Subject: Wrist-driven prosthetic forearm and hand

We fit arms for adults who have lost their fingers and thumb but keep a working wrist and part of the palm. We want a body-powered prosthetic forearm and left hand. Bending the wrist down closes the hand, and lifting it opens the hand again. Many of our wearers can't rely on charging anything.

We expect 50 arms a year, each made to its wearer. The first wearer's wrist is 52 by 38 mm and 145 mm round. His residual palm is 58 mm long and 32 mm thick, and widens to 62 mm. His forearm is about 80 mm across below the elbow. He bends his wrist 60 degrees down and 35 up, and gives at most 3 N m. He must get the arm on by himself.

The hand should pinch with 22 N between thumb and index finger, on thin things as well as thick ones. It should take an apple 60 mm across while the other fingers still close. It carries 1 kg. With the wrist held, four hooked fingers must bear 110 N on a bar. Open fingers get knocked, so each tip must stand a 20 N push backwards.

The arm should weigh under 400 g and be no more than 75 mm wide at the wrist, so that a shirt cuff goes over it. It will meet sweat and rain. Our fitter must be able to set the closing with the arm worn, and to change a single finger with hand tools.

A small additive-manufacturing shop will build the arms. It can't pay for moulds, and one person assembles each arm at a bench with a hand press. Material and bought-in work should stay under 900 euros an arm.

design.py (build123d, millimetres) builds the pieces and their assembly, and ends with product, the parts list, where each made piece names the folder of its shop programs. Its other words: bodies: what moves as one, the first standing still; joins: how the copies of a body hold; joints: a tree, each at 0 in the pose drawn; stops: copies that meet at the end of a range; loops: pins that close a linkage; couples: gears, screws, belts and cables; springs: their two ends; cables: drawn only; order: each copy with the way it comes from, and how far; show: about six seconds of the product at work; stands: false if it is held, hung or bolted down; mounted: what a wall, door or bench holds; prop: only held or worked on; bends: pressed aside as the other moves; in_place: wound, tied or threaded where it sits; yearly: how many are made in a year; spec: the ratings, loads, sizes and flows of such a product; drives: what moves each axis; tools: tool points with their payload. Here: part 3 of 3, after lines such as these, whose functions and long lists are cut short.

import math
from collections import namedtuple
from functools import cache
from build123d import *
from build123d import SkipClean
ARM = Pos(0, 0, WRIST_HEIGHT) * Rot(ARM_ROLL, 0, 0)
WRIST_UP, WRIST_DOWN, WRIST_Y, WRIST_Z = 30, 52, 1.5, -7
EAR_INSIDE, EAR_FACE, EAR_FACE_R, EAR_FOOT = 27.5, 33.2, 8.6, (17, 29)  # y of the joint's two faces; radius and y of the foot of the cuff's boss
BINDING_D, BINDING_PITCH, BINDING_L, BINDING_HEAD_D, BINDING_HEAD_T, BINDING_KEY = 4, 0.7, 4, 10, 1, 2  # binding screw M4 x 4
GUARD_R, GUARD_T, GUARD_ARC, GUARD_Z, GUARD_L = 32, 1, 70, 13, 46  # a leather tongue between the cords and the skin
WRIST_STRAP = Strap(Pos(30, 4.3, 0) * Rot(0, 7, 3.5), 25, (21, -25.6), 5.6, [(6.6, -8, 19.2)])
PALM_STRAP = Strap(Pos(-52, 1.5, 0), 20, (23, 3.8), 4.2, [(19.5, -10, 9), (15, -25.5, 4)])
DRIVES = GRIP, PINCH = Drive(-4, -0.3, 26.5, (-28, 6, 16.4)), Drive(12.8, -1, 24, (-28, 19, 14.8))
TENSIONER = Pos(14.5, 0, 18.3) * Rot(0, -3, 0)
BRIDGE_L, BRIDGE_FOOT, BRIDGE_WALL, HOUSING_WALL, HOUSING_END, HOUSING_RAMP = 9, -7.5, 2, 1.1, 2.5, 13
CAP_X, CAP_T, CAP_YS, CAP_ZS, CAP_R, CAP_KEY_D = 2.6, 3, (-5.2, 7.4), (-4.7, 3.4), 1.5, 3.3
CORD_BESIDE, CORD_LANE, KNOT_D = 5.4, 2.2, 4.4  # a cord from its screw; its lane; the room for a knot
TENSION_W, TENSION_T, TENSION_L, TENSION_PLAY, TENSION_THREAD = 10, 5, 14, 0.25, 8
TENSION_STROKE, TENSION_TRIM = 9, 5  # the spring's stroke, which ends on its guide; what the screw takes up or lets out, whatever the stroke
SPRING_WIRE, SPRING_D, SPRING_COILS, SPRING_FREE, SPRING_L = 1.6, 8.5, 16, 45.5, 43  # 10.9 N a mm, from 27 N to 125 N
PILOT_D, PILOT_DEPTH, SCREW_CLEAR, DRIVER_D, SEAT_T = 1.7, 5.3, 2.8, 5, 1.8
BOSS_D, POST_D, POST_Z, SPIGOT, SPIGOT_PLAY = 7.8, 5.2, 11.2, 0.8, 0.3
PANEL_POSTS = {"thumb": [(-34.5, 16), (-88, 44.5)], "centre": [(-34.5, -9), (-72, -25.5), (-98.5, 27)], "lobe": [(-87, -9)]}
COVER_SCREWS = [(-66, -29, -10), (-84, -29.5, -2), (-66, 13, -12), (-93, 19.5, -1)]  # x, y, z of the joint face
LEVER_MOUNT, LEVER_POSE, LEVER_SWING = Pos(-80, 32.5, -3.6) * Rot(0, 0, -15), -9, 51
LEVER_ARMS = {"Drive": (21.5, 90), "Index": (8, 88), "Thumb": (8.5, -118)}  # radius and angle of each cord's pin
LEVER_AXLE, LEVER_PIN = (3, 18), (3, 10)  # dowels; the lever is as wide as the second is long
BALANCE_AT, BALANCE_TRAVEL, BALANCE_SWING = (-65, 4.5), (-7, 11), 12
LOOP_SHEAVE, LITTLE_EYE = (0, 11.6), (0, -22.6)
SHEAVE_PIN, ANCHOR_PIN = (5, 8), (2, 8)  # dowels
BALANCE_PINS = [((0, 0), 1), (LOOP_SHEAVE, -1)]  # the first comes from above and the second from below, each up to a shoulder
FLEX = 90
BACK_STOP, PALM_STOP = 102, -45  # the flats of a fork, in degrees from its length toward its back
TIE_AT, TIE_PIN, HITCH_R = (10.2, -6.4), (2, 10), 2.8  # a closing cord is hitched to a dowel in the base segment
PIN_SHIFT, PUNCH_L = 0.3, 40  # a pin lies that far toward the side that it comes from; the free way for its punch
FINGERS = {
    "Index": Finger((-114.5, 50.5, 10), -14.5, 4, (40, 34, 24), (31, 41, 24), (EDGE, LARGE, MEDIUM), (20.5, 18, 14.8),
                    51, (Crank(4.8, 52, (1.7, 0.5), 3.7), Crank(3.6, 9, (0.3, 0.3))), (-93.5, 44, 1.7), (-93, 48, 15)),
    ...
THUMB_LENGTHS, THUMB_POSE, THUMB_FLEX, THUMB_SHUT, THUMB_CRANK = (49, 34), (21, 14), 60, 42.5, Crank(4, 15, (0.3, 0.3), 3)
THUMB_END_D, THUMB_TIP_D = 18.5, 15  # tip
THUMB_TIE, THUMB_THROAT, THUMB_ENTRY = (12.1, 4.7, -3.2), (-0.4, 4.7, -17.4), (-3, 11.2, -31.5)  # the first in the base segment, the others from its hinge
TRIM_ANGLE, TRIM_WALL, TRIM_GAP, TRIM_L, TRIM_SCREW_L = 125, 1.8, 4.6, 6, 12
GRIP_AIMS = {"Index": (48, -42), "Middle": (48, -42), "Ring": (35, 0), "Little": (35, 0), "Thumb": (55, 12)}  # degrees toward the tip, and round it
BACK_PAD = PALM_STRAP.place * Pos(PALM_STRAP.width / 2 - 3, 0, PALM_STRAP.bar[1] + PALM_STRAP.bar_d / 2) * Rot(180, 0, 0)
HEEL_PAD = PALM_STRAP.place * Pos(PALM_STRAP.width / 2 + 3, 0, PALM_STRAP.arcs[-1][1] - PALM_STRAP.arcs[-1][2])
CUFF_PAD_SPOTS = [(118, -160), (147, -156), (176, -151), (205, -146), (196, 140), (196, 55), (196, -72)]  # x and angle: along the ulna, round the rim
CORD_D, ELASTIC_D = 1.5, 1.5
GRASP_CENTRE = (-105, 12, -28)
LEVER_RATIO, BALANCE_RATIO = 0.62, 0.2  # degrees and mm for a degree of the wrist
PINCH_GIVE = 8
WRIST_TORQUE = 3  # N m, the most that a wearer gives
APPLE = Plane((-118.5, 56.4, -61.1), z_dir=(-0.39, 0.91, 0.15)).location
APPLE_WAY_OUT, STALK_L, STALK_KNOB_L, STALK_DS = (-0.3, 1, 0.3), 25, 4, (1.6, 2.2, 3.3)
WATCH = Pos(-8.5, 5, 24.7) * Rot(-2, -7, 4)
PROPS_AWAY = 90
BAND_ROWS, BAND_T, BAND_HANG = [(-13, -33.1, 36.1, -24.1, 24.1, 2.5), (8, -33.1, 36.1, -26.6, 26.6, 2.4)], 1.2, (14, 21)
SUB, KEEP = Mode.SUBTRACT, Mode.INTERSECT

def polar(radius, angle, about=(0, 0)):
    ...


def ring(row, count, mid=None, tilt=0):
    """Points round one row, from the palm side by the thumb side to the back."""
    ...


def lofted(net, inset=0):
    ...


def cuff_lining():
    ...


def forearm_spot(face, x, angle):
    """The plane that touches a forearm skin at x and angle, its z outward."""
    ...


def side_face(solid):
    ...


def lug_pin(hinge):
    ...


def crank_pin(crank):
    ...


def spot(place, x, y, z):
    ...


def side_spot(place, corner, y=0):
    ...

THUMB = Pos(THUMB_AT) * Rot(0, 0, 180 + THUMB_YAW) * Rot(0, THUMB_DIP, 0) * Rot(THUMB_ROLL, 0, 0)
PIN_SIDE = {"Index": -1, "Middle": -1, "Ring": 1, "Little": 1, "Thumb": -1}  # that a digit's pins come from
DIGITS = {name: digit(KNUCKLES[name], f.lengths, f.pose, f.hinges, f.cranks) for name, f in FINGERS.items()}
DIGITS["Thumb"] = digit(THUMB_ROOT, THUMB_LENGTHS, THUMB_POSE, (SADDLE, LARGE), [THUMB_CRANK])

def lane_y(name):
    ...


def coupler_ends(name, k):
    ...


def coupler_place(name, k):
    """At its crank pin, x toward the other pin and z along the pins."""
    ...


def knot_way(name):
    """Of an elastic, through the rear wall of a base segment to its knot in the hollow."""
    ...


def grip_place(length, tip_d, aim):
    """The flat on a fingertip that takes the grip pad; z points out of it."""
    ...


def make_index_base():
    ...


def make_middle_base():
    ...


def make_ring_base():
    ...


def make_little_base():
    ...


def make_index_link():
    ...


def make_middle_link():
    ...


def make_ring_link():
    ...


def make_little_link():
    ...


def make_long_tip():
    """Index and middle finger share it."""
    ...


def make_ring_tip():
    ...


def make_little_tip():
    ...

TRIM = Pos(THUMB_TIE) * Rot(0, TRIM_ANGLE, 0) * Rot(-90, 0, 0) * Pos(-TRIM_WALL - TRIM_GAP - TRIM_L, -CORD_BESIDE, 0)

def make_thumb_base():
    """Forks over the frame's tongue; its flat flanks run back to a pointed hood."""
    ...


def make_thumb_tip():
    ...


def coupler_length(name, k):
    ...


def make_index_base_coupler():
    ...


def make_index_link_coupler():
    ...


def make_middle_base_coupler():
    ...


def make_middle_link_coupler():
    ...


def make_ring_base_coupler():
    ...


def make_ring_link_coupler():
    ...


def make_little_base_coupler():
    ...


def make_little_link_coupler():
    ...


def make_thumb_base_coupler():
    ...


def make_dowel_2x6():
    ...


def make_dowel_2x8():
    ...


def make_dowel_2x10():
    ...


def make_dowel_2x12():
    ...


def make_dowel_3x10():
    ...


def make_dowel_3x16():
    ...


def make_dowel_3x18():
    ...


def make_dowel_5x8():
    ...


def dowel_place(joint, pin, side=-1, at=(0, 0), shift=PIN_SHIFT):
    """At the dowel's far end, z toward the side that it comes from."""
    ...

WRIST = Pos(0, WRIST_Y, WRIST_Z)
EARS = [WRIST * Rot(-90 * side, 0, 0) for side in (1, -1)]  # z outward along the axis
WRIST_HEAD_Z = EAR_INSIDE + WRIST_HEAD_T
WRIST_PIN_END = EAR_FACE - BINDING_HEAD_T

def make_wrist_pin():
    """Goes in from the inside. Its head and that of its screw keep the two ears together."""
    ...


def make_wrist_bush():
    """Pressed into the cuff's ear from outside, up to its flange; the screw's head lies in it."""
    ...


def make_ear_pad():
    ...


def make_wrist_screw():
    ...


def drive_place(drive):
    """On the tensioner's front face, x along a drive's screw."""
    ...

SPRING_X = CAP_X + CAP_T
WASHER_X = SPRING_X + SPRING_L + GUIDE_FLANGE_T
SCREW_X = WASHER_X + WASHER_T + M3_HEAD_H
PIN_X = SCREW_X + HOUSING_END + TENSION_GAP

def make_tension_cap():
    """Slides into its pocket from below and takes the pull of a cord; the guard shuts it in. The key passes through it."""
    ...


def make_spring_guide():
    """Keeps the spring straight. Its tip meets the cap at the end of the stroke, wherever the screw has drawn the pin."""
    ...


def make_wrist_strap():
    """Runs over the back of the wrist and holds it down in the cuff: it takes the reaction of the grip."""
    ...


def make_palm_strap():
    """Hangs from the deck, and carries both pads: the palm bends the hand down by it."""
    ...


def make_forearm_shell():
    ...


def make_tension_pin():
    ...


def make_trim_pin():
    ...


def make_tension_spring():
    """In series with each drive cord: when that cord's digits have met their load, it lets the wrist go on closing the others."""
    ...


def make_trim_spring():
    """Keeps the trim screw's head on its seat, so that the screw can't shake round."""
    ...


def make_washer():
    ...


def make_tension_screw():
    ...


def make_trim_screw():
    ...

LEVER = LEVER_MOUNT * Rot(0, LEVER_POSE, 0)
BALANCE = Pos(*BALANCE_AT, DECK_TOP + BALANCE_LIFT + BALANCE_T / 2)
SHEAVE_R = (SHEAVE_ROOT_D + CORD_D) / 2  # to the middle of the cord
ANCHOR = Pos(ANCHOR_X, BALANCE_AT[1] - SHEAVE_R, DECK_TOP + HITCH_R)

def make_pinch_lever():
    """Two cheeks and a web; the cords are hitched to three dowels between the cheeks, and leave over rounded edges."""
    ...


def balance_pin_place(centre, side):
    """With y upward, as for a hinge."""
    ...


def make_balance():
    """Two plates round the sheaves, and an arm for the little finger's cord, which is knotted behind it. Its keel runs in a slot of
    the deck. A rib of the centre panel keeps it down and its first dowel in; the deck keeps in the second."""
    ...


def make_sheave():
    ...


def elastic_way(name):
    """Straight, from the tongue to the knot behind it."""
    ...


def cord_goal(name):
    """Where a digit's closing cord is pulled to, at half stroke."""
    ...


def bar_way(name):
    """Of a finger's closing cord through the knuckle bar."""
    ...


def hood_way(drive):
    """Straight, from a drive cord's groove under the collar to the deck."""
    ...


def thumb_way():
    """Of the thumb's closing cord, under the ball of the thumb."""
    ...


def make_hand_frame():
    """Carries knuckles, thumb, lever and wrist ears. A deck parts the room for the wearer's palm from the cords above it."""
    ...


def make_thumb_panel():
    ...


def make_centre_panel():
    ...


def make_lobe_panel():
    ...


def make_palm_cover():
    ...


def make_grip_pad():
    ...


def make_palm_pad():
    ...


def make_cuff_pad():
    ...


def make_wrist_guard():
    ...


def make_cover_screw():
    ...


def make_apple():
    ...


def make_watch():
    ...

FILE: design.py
def make_watch_band():
    """In the arm's frame."""
    net = [ring(row, 24) for row in BAND_ROWS]
    with BuildPart() as band:
        add(lofted(net))
        add(lofted(net, BAND_T), mode=SUB)
        split(bisect_by=Plane.XY, keep=Keep.TOP)
        for end in band.faces().filter_by(Plane.XY):
            extrude(end, amount=BAND_HANG[end.center().Y > 0])
    return band.part


# ---- The copies, and their places in the arm's frame

PLACES = {}
HERE = Location()
ALONG_X, AGAINST_X = Rot(0, 90, 0), Rot(0, -90, 0)


def named(piece):
    return [copy for copy in PLACES if copy.rpartition("-")[0] == piece]


def placed(piece, place=HERE):
    copy = f"{piece}-{len(named(piece)) + 1}"
    PLACES[copy] = place
    return copy


def pinned(joint, pin, side=-1, at=(0, 0), shift=PIN_SHIFT):
    return placed("Dowel {}x{}".format(*pin), dowel_place(joint, pin, side, at, shift))


for piece in ("Forearm shell", "Hand frame", "Thumb panel", "Centre panel", "Lobe panel", "Palm cover", "Watch band"):
    placed(piece)
for piece, places in {
    "Tension cap": [drive_place(drive) * Pos(CAP_X, 0, 0) for drive in DRIVES],
    "Tension spring": [drive_place(drive) * Pos(SPRING_X, 0, 0) * ALONG_X for drive in DRIVES],
    "Spring guide": [drive_place(drive) * Pos(WASHER_X, 0, 0) * AGAINST_X for drive in DRIVES],
    "Washer": [drive_place(drive) * Pos(WASHER_X, 0, 0) * ALONG_X for drive in DRIVES],
    "Tension screw": [drive_place(drive) * Pos(SCREW_X, 0, 0) * AGAINST_X for drive in DRIVES],
    "Tension pin": [drive_place(drive) * Pos(PIN_X, 0, 0) for drive in DRIVES],
    "Wrist guard": [Pos(TENSIONER.position.X + BRIDGE_L - GUARD_L / 2, WRIST_Y, GUARD_Z)],
    "Wrist strap": [WRIST_STRAP.place],
    "Palm strap": [PALM_STRAP.place],
    "Cuff pad": [forearm_spot(side_face(cuff_lining()), x, angle).location for x, angle in CUFF_PAD_SPOTS],
    "Wrist pin": [ear * Pos(0, 0, WRIST_HEAD_Z) for ear in EARS],
    "Wrist bush": [ear * Pos(0, 0, EAR_FACE) for ear in EARS],
    "Ear pad": [ear * Pos(0, 0, EAR_INSIDE - GUARD_T) for ear in EARS],
    "Wrist screw": [ear * Pos(0, 0, WRIST_PIN_END) for ear in EARS],
    "Palm pad": [BACK_PAD, HEEL_PAD],
    "Pinch lever": [LEVER],
    "Balance": [BALANCE],
    "Sheave": [BALANCE, BALANCE * Pos(LOOP_SHEAVE)],
    "Trim screw": [THUMB * TRIM * AGAINST_X],
    "Trim spring": [THUMB * TRIM * Pos(TRIM_WALL, 0, 0) * ALONG_X],
    "Trim pin": [THUMB * TRIM * Pos(TRIM_WALL + TRIM_GAP, 0, 0)],
    "Apple": [APPLE],
    "Watch": [WATCH],
}.items():
    for place in places:
        placed(piece, place)
PANEL_SCREWS = [placed("Cover screw", Pos(x, y, POST_Z - SEAT_T) * Rot(180, 0, 0)) for group in PANEL_POSTS.values() for x, y in group]
PALM_SCREWS = [placed("Cover screw", Pos(x, y, z - SEAT_T) * Rot(180, 0, 0)) for x, y, z in COVER_SCREWS]
AXLE, HITCHES = pinned(LEVER_MOUNT, LEVER_AXLE, 1), [pinned(LEVER, LEVER_PIN, at=polar(*arm), shift=0) for arm in LEVER_ARMS.values()]
ANCHOR_DOWEL = pinned(ANCHOR, ANCHOR_PIN)
BALANCE_DOWELS = [pinned(BALANCE * balance_pin_place(centre, side), SHEAVE_PIN, side) for centre, side in BALANCE_PINS]

# What belongs to each segment: its body's name, its copy, its hinge pin, and its coupler with crank pin and lug pin.
Parts = namedtuple("Parts", "body segment pin coupler crank_pin lug_pin", defaults=[None] * 3)
PARTS, TIES, GRIPS = {}, {}, {}

for name, segments in DIGITS.items():
    PARTS[name] = []
    for k, (s, word) in enumerate(zip(segments, ("base", "link", "tip") if name in FINGERS else ("base", "tip"))):
        piece = "Long tip" if f"{name} {word}" in ("Index tip", "Middle tip") else f"{name} {word}"
        side = PIN_SIDE[name]
        own = [f"{name.lower()} {word}", placed(piece, s.place), pinned(s.place, s.hinge.pin, side)]
        if s.crank:
            driven = segments[k + 1]
            own += [placed(f"{piece} coupler", coupler_place(name, k)),
                    pinned(s.on, s.hinge.link_pin, side, crank_pin(s.crank), 0),
                    pinned(driven.place, driven.hinge.link_pin, side, lug_pin(driven.hinge))]
        PARTS[name].append(Parts(*own))
    tip_d = FINGERS[name].widths[2] if name in FINGERS else THUMB_TIP_D
    GRIPS[name] = placed("Grip pad", segments[-1].place * grip_place(segments[-1].length, tip_d, GRIP_AIMS[name]))
    if name in FINGERS:
        TIES[name] = pinned(segments[0].place * Pos(0, lane_y(name) / 2, 0), TIE_PIN, PIN_SIDE[name], FINGERS[name].tie)


def copies_of(piece, shape):
    return [ARM * PLACES[copy] * shape for copy in named(piece)]


if __name__ == "__main__":
    assembly = Compound(children=[
        *copies_of("Forearm shell", make_forearm_shell()),  # Forearm shell
        *copies_of("Tension pin", make_tension_pin()),  # Tension pin
        *copies_of("Tension screw", make_tension_screw()),  # Tension screw
        *copies_of("Washer", make_washer()),  # Washer
        *copies_of("Tension spring", make_tension_spring()),  # Tension spring
        *copies_of("Spring guide", make_spring_guide()),  # Spring guide
        *copies_of("Tension cap", make_tension_cap()),  # Tension cap
        *copies_of("Wrist guard", make_wrist_guard()),  # Wrist guard
        *copies_of("Wrist strap", make_wrist_strap()),  # Wrist strap
        *copies_of("Palm strap", make_palm_strap()),  # Palm strap
        *copies_of("Cuff pad", make_cuff_pad()),  # Cuff pad
        *copies_of("Wrist pin", make_wrist_pin()),  # Wrist pin
        *copies_of("Wrist bush", make_wrist_bush()),  # Wrist bush
        *copies_of("Wrist screw", make_wrist_screw()),  # Wrist screw
        *copies_of("Ear pad", make_ear_pad()),  # Ear pad
        *copies_of("Hand frame", make_hand_frame()),  # Hand frame
        *copies_of("Thumb panel", make_thumb_panel()),  # Thumb panel
        *copies_of("Centre panel", make_centre_panel()),  # Centre panel
        *copies_of("Lobe panel", make_lobe_panel()),  # Lobe panel
        *copies_of("Palm cover", make_palm_cover()),  # Palm cover
        *copies_of("Cover screw", make_cover_screw()),  # Cover screw
        *copies_of("Palm pad", make_palm_pad()),  # Palm pad
        *copies_of("Pinch lever", make_pinch_lever()),  # Pinch lever
        *copies_of("Balance", make_balance()),  # Balance
        *copies_of("Sheave", make_sheave()),  # Sheave
        *copies_of("Index base", make_index_base()),  # Index base
        *copies_of("Middle base", make_middle_base()),  # Middle base
        *copies_of("Ring base", make_ring_base()),  # Ring base
        *copies_of("Little base", make_little_base()),  # Little base
        *copies_of("Index link", make_index_link()),  # Index link
        *copies_of("Middle link", make_middle_link()),  # Middle link
        *copies_of("Ring link", make_ring_link()),  # Ring link
        *copies_of("Little link", make_little_link()),  # Little link
        *copies_of("Long tip", make_long_tip()),  # Long tip
        *copies_of("Ring tip", make_ring_tip()),  # Ring tip
        *copies_of("Little tip", make_little_tip()),  # Little tip
        *copies_of("Thumb base", make_thumb_base()),  # Thumb base
        *copies_of("Thumb tip", make_thumb_tip()),  # Thumb tip
        *copies_of("Trim pin", make_trim_pin()),  # Trim pin
        *copies_of("Trim spring", make_trim_spring()),  # Trim spring
        *copies_of("Trim screw", make_trim_screw()),  # Trim screw
        *copies_of("Index base coupler", make_index_base_coupler()),  # Index base coupler
        *copies_of("Middle base coupler", make_middle_base_coupler()),  # Middle base coupler
        *copies_of("Ring base coupler", make_ring_base_coupler()),  # Ring base coupler
        *copies_of("Little base coupler", make_little_base_coupler()),  # Little base coupler
        *copies_of("Thumb base coupler", make_thumb_base_coupler()),  # Thumb base coupler
        *copies_of("Index link coupler", make_index_link_coupler()),  # Index link coupler
        *copies_of("Middle link coupler", make_middle_link_coupler()),  # Middle link coupler
        *copies_of("Ring link coupler", make_ring_link_coupler()),  # Ring link coupler
        *copies_of("Little link coupler", make_little_link_coupler()),  # Little link coupler
        *copies_of("Dowel 2x6", make_dowel_2x6()),  # Dowel 2x6
        *copies_of("Dowel 2x8", make_dowel_2x8()),  # Dowel 2x8
        *copies_of("Dowel 2x10", make_dowel_2x10()),  # Dowel 2x10
        *copies_of("Dowel 2x12", make_dowel_2x12()),  # Dowel 2x12
        *copies_of("Dowel 3x10", make_dowel_3x10()),  # Dowel 3x10
        *copies_of("Dowel 3x16", make_dowel_3x16()),  # Dowel 3x16
        *copies_of("Dowel 3x18", make_dowel_3x18()),  # Dowel 3x18
        *copies_of("Dowel 5x8", make_dowel_5x8()),  # Dowel 5x8
        *copies_of("Grip pad", make_grip_pad()),  # Grip pad
        *copies_of("Apple", make_apple()),  # Apple
        *copies_of("Watch", make_watch()),  # Watch
        *copies_of("Watch band", make_watch_band()),  # Watch band
    ])


# ---- The product

def at(place, x=0, y=0, z=0):
    return [round(v, 3) for v in spot(ARM * place, x, y, z)]


def way(place, x=0, y=0, z=0):
    return [round(v, 6) for v in (spot(ARM * place, x, y, z) - (ARM * place).position).normalized()]


def move(place, x=0, y=0, z=0):
    return [round(v, 2) for v in spot(ARM * place, x, y, z) - (ARM * place).position]


def taut(*points):
    """A cord that runs straight from each (body, point) to the next."""
    ways = [(b - a).normalized() for (_, a), (_, b) in zip(points, points[1:])]
    return [[body, at(HERE, *point), way(HERE, *(before + after))] for (body, point), before, after in zip(points, ways[:1] + ways, ways + ways[-1:])]


def along(path, *parts):
    return [("hand", path @ part) for part in parts]


def hitch(centre, pin, toward):
    """Where a cord leaves the dowel that it is hitched to."""
    return centre + (toward - centre).normalized() * (pin[0] + CORD_D) / 2


def finger_cord(name):
    """From the tie in the base segment through the knuckle bar."""
    path, tie = bar_way(name), side_spot(DIGITS[name][0].place, FINGERS[name].tie, lane_y(name))
    return [(PARTS[name][0].body, hitch(tie, TIE_PIN, path @ 0)), *along(path, 0, 0.25, 0.5, 0.75, 1)]


def on_lever(arm, toward):
    return "lever", hitch(side_spot(LEVER, polar(*LEVER_ARMS[arm])), LEVER_PIN, toward)


def round_sheave(centre, start, end):
    return [("balance", spot(BALANCE, *polar(SHEAVE_R, start + (end - start) * k / 6, centre), 0)) for k in range(7)]


def drive_cord(drive, body):
    """From the knot behind its tension pin along its lane, and over the hood to the deck."""
    place = drive_place(drive)
    return [*((body, spot(place, x, CORD_BESIDE, 0)) for x in (PIN_X + TENSION_L, PIN_X)),
            *(("forearm", spot(place, x, CORD_BESIDE, 0)) for x in (SCREW_X, SPRING_X, CAP_X)), *along(hood_way(drive), 0, 0.5, 0.9)]


def return_cord(name):
    root, body, y = DIGITS[name][0], PARTS[name][0].body, lane_y(name)
    radius = max(root.hinge.hub, root.crank.r + root.hinge.link_pin[0] / 2) + ELASTIC_D / 2
    return [*((body, spot(root.place, *(knot_way(name) @ part))) for part in (1, 0.6)), (body, side_spot(root.place, polar(radius, 48), y)),
            ("hand", side_spot(root.on, polar(radius, 62), y)), *along(elastic_way(name), 0, 0.3, 0.6 if name == "Thumb" else 1)]


def bent(name, k, angle):
    """The angle to which coupler k of a digit brings the joint in front of it, with the joint behind it at that angle."""
    s, lug = DIGITS[name][k], DIGITS[name][k + 1].hinge.lug
    x, z = polar(s.crank.r, s.crank.angle + angle, (-s.length, 0))
    span = math.hypot(x, z)
    corner = math.acos((span ** 2 + lug ** 2 - coupler_length(name, k) ** 2) / (2 * span * lug))
    return (PALM_STOP - math.degrees(math.atan2(z, x) + corner) + 180) % 360 - 180


def hinge_joint(name, on, moves, place, corner=(0, 0), **more):
    return {"name": name, "type": "hinge", "on": on, "moves": moves, "at": at(place, corner[0], 0, corner[1]), "axis": way(place, y=1), **more}


def slid(copy, travel, x=0, y=0, z=0):
    """A step of the order, along an axis of the copy itself."""
    return {"put": [copy], "from": way(PLACES[copy], x, y, z), "travel": travel}


def segment_steps(name, k):
    """A coupler is pinned to its tongue first; its segment comes on over it from the back."""
    parts = PARTS[name][k]
    if parts.coupler:
        steps = [slid(parts.coupler, 12, x=1), slid(parts.crank_pin, 12.5, z=1),
                 {"put": ["@thumb" if name == "Thumb" else parts.segment], "path": [move(PLACES[parts.segment], 8, 0, 3), move(PLACES[parts.segment], z=25)]}]
    else:
        steps = [slid(parts.segment, 20, x=1)]
    last_pin = [slid(PARTS[name][k - 1].lug_pin, 14, z=1)] if k else [slid(TIES[name], 16, z=1)] if name in TIES else []
    return [*steps, slid(parts.pin, 19.5, z=1), *last_pin]


# In this order no segment stands in the way of another's pins.
SEGMENT_ORDER = [("Middle", 0, 1, 2), ("Ring", 0, 1), ("Little", 0, 1), ("Ring", 2), ("Little", 2), ("Index", 0, 1, 2), ("Thumb", 0, 1)]
CORDS = [(1, "grip"), (2, "pinch")]

bodies = {
    "forearm": ["Forearm shell-1"],
    "hand": ["Hand frame-1", "Thumb panel-1", "Centre panel-1", "Lobe panel-1", "Palm cover-1", *PANEL_SCREWS, *PALM_SCREWS,
             "Palm strap-1", *named("Palm pad"), *named("Wrist pin"), *named("Wrist screw"), *named("Ear pad"), AXLE, ANCHOR_DOWEL],
    **{f"{cord} pin": [f"{piece}-{k}" for piece in ("Tension pin", "Tension screw", "Washer", "Spring guide")] for k, cord in CORDS},
    "lever": ["Pinch lever-1", *HITCHES],
    "balance": ["Balance-1", *named("Sheave"), *BALANCE_DOWELS],
}
joins = [[pin, "Hand frame-1", "press"] for pin in (*named("Wrist pin"), AXLE, ANCHOR_DOWEL)]
joins += [[pin, "Pinch lever-1", "press"] for pin in HITCHES] + [[pin, "Balance-1", "press"] for pin in BALANCE_DOWELS]
joins += [[bush, "Forearm shell-1", "press"] for bush in named("Wrist bush")]
joins += [["Wrist strap-1", "Forearm shell-1", "sew"], ["Palm strap-1", "Hand frame-1", "sew"]]
# The foam is self-adhesive
joins += [[pad, "Forearm shell-1", "glue"] for pad in (*named("Cuff pad"), "Wrist guard-1")]
joins += [[pad, "Palm strap-1", "glue"] for pad in named("Palm pad")] + [[pad, "Hand frame-1", "glue"] for pad in named("Ear pad")]
# It is the wearer's own wrist, between the ears, that moves and holds the first joint
joints = [
    hinge_joint("wrist", "forearm", "hand", WRIST * Rot(0, 0, 180), range=[-WRIST_UP, WRIST_DOWN], holds_by="hand"),
    *({"name": f"{cord} spring", "type": "slide", "on": "forearm", "moves": f"{cord} pin", "at": at(PLACES[f"Tension pin-{k}"]),
       "axis": way(TENSIONER, -1), "range": [0, TENSION_STROKE]} for k, cord in CORDS),
    hinge_joint("lever", "hand", "lever", LEVER_MOUNT, range=[-LEVER_SWING - LEVER_POSE, LEVER_SWING - LEVER_POSE]),
    {"name": "balance", "type": "turn-slide", "on": "hand", "moves": "balance", "at": at(BALANCE), "axis": way(BALANCE, 1), "about": way(BALANCE, z=1),
     "range": {"slide": list(BALANCE_TRAVEL), "turn": [-BALANCE_SWING, BALANCE_SWING]}, "holds_by": "load"},
]
stops = [*({"joint": "wrist", "at": end, "between": ["Hand frame-1", "Forearm shell-1"]} for end in (-WRIST_UP, WRIST_DOWN)),
         *({"joint": f"{cord} spring", "at": 0, "between": [f"Tension screw-{k}", "Forearm shell-1"]} for k, cord in CORDS),
         *({"joint": f"{cord} spring", "at": TENSION_STROKE, "between": [f"Spring guide-{k}", f"Tension cap-{k}"]} for k, cord in CORDS)]
# In the empty hand the pads meet at 30 degrees and the rest loads the pinch spring, while the other fingers close up to 52. The
# cords' arms change as the joints turn. These ratios are means that spread each closing stroke over all 52 degrees
couples = [{"follows": "lever", "drive": "wrist", "ratio": LEVER_RATIO, "cable": True},
           {"follows": "balance.slide", "drive": "wrist", "ratio": BALANCE_RATIO, "cable": True}]
loops = []
for name, segments in DIGITS.items():
    finger = FINGERS.get(name)
    pose, shut, ends = (finger.pose, finger.shut, [0, FLEX]) if finger else (THUMB_POSE, THUMB_SHUT, [0, THUMB_FLEX])
    on, holder = "hand", "Hand frame-1"
    for k, (s, parts, word) in enumerate(zip(segments, PARTS[name], ("knuckle", "middle joint", "end joint") if finger else ("base joint", "end joint"))):
        joint = f"{name.lower()} {word}"
        joints.append(hinge_joint(joint, on, parts.body, s.place, range=[round(end - pose[k], 1) for end in ends]))
        pins = [parts.pin, PARTS[name][k - 1].lug_pin] if k else [parts.pin, TIES[name]] if finger else [parts.pin]
        bodies[parts.body] = [parts.segment, *pins]
        joins += [[pin, parts.segment, "press"] for pin in pins]
        if k == 0:
            stops += [{"joint": joint, "at": end - pose[0], "between": [parts.segment, holder]} for end in ends]
            couples.append({"follows": joint, "drive": "wrist", "ratio": round((shut - pose[0]) / WRIST_DOWN, 3), "cable": True})
        if s.crank:
            link, driven = f"{parts.body} coupler", segments[k + 1]
            bodies[link] = [parts.coupler]
            bodies[on].append(parts.crank_pin)
            joins.append([parts.crank_pin, holder, "press"])
            joints.append(hinge_joint(link, on, link, s.on, crank_pin(s.crank)))
            loops.append({"between": [link, PARTS[name][k + 1].body], "at": at(HERE, *coupler_ends(name, k)[1]), "axis": way(driven.place, y=1)})
            ends = [bent(name, k, end) for end in ends]
        on, holder = parts.body, parts.segment
    bodies[on].append(GRIPS[name])
    joins.append([GRIPS[name], holder, "glue"])
bodies["thumb base"] += ["Trim screw-1", "Trim spring-1", "Trim pin-1"]

bodies |= {"apple": ["Apple-1"], "watch": ["Watch-1", "Watch band-1"]}
joints += [{"name": prop, "type": "slide", "on": "forearm", "moves": prop, "at": at(place), "axis": way(HERE, *out), "range": [0, PROPS_AWAY], "loose": True}
           for prop, place, out in (("apple", APPLE, APPLE_WAY_OUT), ("watch", WATCH, (0, 0, 1)))]

NYLON = ["Forearm shell", "Hand frame", "Thumb panel", "Centre panel", "Lobe panel", "Palm cover", "Index base", "Middle base", "Ring base",
         "Little base", "Index link", "Middle link", "Ring link", "Little link", "Long tip", "Ring tip", "Little tip", "Thumb base", "Thumb tip",
         "Pinch lever", "Balance", "Tension cap", "Spring guide"]
KINDS = {copy.rpartition("-")[0] for copy in PLACES}


def made(name, material, finish, **more):
    return {"folder": name.lower().replace(" ", "_"), "material": material, "finish": finish, **more}


product = {
    "name": "Wrist-driven prosthetic forearm and hand",
    "yearly": 50,
    "pieces": {
        **{name: made(name, "PA12", "white plastic") for name in NYLON},
        **{name: made(name, "stainless steel 304", "stainless steel") for name in sorted(KINDS) if name.endswith("spring")},
        **{name: made(name, "stainless spring steel 301", "stainless steel") for name in sorted(KINDS) if name.endswith("coupler")},
        **{name: made(name, "aluminium 6061-T6", "aluminium") for name in ("Tension pin", "Trim pin")},
        "Sheave": made("Sheave", "brass C360", "brass"),
        "Wrist pin": made("Wrist pin", "stainless steel 303", "stainless steel"),
        "Wrist bush": made("Wrist bush", "phosphor bronze", "bronze"),
        **{name: made(name, "leather", "white leather") for name in ("Wrist guard", "Ear pad")},
        "Palm pad": made("Palm pad", "foam", "black foam"),
        "Cuff pad": made("Cuff pad", "foam", "black foam"),
        **{name: {"bought": name.replace("Dowel", "ISO2338"), "finish": "stainless steel"} for name in sorted(KINDS) if name.startswith("Dowel")},
        "Cover screw": {"bought": "TAPPING 2.2x6.5", "finish": "stainless steel"},
        "Tension screw": {"bought": "ISO4762 M3x30 with locking patch", "finish": "stainless steel"},
        "Trim screw": {"bought": "ISO4762 M3x12 with locking patch", "finish": "stainless steel"},
        "Washer": {"bought": "ISO7089 M3", "finish": "stainless steel"},
        "Wrist screw": {"bought": "binding screw M4 x 4 with locking patch", "finish": "stainless steel", "material": "stainless steel 304", "grams": 0.9,
                        "threads": [{"male": True, "d": BINDING_D, "pitch": BINDING_PITCH, "from": [0, 0, 0], "to": [0, 0, -BINDING_L]}]},
        "Grip pad": {"bought": "self-adhesive dome bumper 12 x 3", "finish": "white rubber", "material": "silicone", "grams": 0.2},
        "Wrist strap": {"bought": "hook-and-loop strap 25 x 250", "finish": "white fabric", "material": "fabric", "grams": 3},
        "Palm strap": {"bought": "hook-and-loop strap 20 x 250", "finish": "white fabric", "material": "fabric", "grams": 2.4},
        "Apple": {"bought": "apple", "finish": "#8fae2a plastic", "material": "fruit", "grams": 100, "prop": True},
        "Watch": {"bought": "smartwatch 38 mm with band", "finish": "black plastic", "material": "stainless steel 316", "grams": 40, "prop": True},
        "Watch band": {"bought": "smartwatch 38 mm with band", "finish": "#93d13c rubber", "material": "rubber FKM", "grams": 12, "prop": True},
    },
    "bodies": bodies,
    "joins": joins,
    "joints": joints,
    "stops": stops,
    "couples": couples,
    "loops": loops,
    "springs": [{"copy": f"Tension spring-{k}", "from": ["forearm", at(PLACES[f"Tension spring-{k}"])],
                 "to": [f"{cord} pin", at(PLACES[f"Tension spring-{k}"], z=SPRING_L)]} for k, cord in CORDS],
    "bends": [["Wrist guard-1", "Hand frame-1"]],
    "drives": [],  # no motor: the wearer's wrist is the only drive
    "tools": [{"on": "Hand frame-1", "at": at(HERE, *GRASP_CENTRE), "payload_kg": 1}],
    "cables": [
        *({"d": CORD_D, "finish": "white plastic", "through": taut(*points)} for points in (
            [*drive_cord(PINCH, "pinch pin"), on_lever("Drive", Vector(PINCH.exit))],
            [*finger_cord("Index"), on_lever("Index", bar_way("Index") @ 1)],
            [("thumb base", spot(THUMB, *THUMB_TIE)), *along(thumb_way(), 0, 0.25, 0.5, 0.75, 1), on_lever("Thumb", thumb_way() @ 1)],
            [*drive_cord(GRIP, "grip pin"), *round_sheave((0, 0), 90, 270), ("hand", hitch(ANCHOR.position, ANCHOR_PIN, spot(ANCHOR, -1, 0, 0)))],
            [*finger_cord("Middle"), *round_sheave(LOOP_SHEAVE, 90, -72), *finger_cord("Ring")[::-1]],
            [*finger_cord("Little"), ("balance", cord_goal("Little"))])),
        *({"d": ELASTIC_D, "finish": "white rubber", "through": taut(*return_cord(name))} for name in DIGITS),
    ],
    "order": [
        {"put": ["Forearm shell-1"]},
        *(slid(bush, 8, z=1) for bush in named("Wrist bush")),
        # Each drive cord is led through its lane and its pin, and knotted outside the cuff; it then draws the pin into its slot
        *({"put": [pin], "path": [move(TENSIONER, 34), move(HERE, 20, 0, -15), move(HERE, 150, 20)]} for pin in named("Tension pin")),
        *(slid(screw, 94, z=1) for screw in named("Tension screw")),
        *(step for k, _ in CORDS for step in (slid(f"Washer-{k}", 64, z=-1), slid(f"Spring guide-{k}", 64, z=1), slid(f"Tension spring-{k}", 64, z=-1))),
        *({"put": [cap], "path": [move(TENSIONER, z=-20), move(HERE, -40)]} for cap in named("Tension cap")),
        {"put": ["Wrist guard-1"], "path": [move(HERE, z=-10), move(HERE, -50)]},
        *({"put": [pad], "path": [move(PLACES[pad], z=-15), move(HERE, 130, 13, -13)]} for pad in named("Cuff pad")),
        {"group": "hand", "steps": [
            {"put": ["Hand frame-1"]},
            {"group": "thumb", "steps": [{"put": ["Thumb base-1"]}, slid("Trim spring-1", 22, z=1), slid("Trim pin-1", 18, x=1), slid("Trim screw-1", 25, z=1)]},
            *(step for name, *ks in SEGMENT_ORDER for k in ks for step in segment_steps(name, k)),
            # The cords are hitched to lever and balance before these go in
            {"group": "lever", "steps": [{"put": ["Pinch lever-1"]}, *(slid(pin, 12, z=1) for pin in HITCHES)]},
            {"put": ["@lever"], "from": way(HERE, z=1), "travel": 45}, slid(AXLE, 20, z=1),
            {"group": "balance", "steps": [{"put": ["Balance-1"]}, slid("Sheave-1", 20, x=-1), slid("Sheave-2", 20, x=-1),
                                           *(slid(pin, 10, z=1) for pin in BALANCE_DOWELS)]},
            {"put": ["@balance"], "from": way(HERE, z=1), "travel": 30}, slid(ANCHOR_DOWEL, 25, z=1)]},
        {"put": ["@hand"], "from": way(HERE, -1), "travel": 40},
        *({"put": [pin], "path": [move(PLACES[pin], z=-18), move(HERE, z=-45)]} for pin in named("Wrist pin")),
        *(slid(screw, 10, z=1) for screw in named("Wrist screw")),
        *({"put": [pad], "path": [move(PLACES[pad], z=-18), move(HERE, z=-45)]} for pad in named("Ear pad")),
        # The other ends of cords and elastics are threaded and tied at this step, on the open deck and under the digits
        *({"put": [panel], "from": way(HERE, z=1), "travel": 40} for panel in ("Thumb panel-1", "Lobe panel-1", "Centre panel-1")),
        {"put": PANEL_SCREWS, "from": way(HERE, z=-1), "travel": 55},
        {"put": ["Palm strap-1"], "in_place": "threaded"},
        *({"put": [pad], "path": [move(PLACES[pad], z=12), move(HERE, -PLACES[pad].position.X), move(HERE, z=-45)]} for pad in named("Palm pad")),
        {"put": ["Palm cover-1"], "path": [move(HERE, z=-23), move(HERE, 0, -110, -6)]},
        {"put": PALM_SCREWS, "from": way(HERE, z=-1), "travel": 30},
        *(slid(pad, 5, z=1) for pad in GRIPS.values()),
        {"put": ["Wrist strap-1"], "in_place": "threaded"},
        {"put": ["Watch-1", "Watch band-1"], "from": way(HERE, z=1), "travel": 70},
        {"put": ["Apple-1"], "from": way(HERE, *APPLE_WAY_OUT), "travel": 70},
    ],
    "show": [
        {"move": {"apple": PROPS_AWAY, "watch": PROPS_AWAY}, "seconds": 0.7},
        {"move": {"wrist": -WRIST_UP}, "seconds": 1},
        {"move": {"wrist": WRIST_DOWN, "pinch spring": PINCH_GIVE}, "seconds": 1.8},
        {"move": {"wrist": -WRIST_UP, "pinch spring": 0}, "seconds": 1.5},
        {"move": {"wrist": 0}, "seconds": 0.7},
        {"move": {"apple": 0, "watch": 0}, "seconds": 0.7},
    ],
    "stands": False,
    "mounted": ["Forearm shell-1"],  # worn: the cuff springs onto the wearer's forearm, and is strapped to it
    "spec": {
        "grams": 300,
        "loads": [
            # A 22 N grasp between thumb and index finger, and 110 N on a bar that the four fingers hook.
            # The second is a rating of strength, with the wrist held: the hand has no latch
            *({"on": PARTS[name][-1].segment, "newtons": 22, "at": at(PLACES[GRIPS[name]]), "way": way(PLACES[GRIPS[name]], z=-1)} for name in ("Thumb", "Index")),
            *({"on": PARTS[name][1].segment, "newtons": 110 / 4, "at": at(DIGITS[name][1].place, DIGITS[name][1].length / 2), "way": way(HERE, -1)}
              for name in FINGERS),
            # The wearer's torque, and the push of the palm that gives it, on the two bars of its strap
            {"joint": "wrist", "newton_metres": WRIST_TORQUE},
            *({"on": "Hand frame-1", "newtons": round(1000 * WRIST_TORQUE / 2 / -bar.X), "at": at(HERE, *bar), "way": way(HERE, z=-1)}
              for bar in (spot(PALM_STRAP.place, PALM_STRAP.width / 2, side * PALM_STRAP.bar[0], PALM_STRAP.bar[1]) for side in (1, -1))),
        ],
        "work": [{"drive": "wrist", "by": "hand", "out": "middle knuckle", "travel": 65, "newtons": 550}],
    },
}
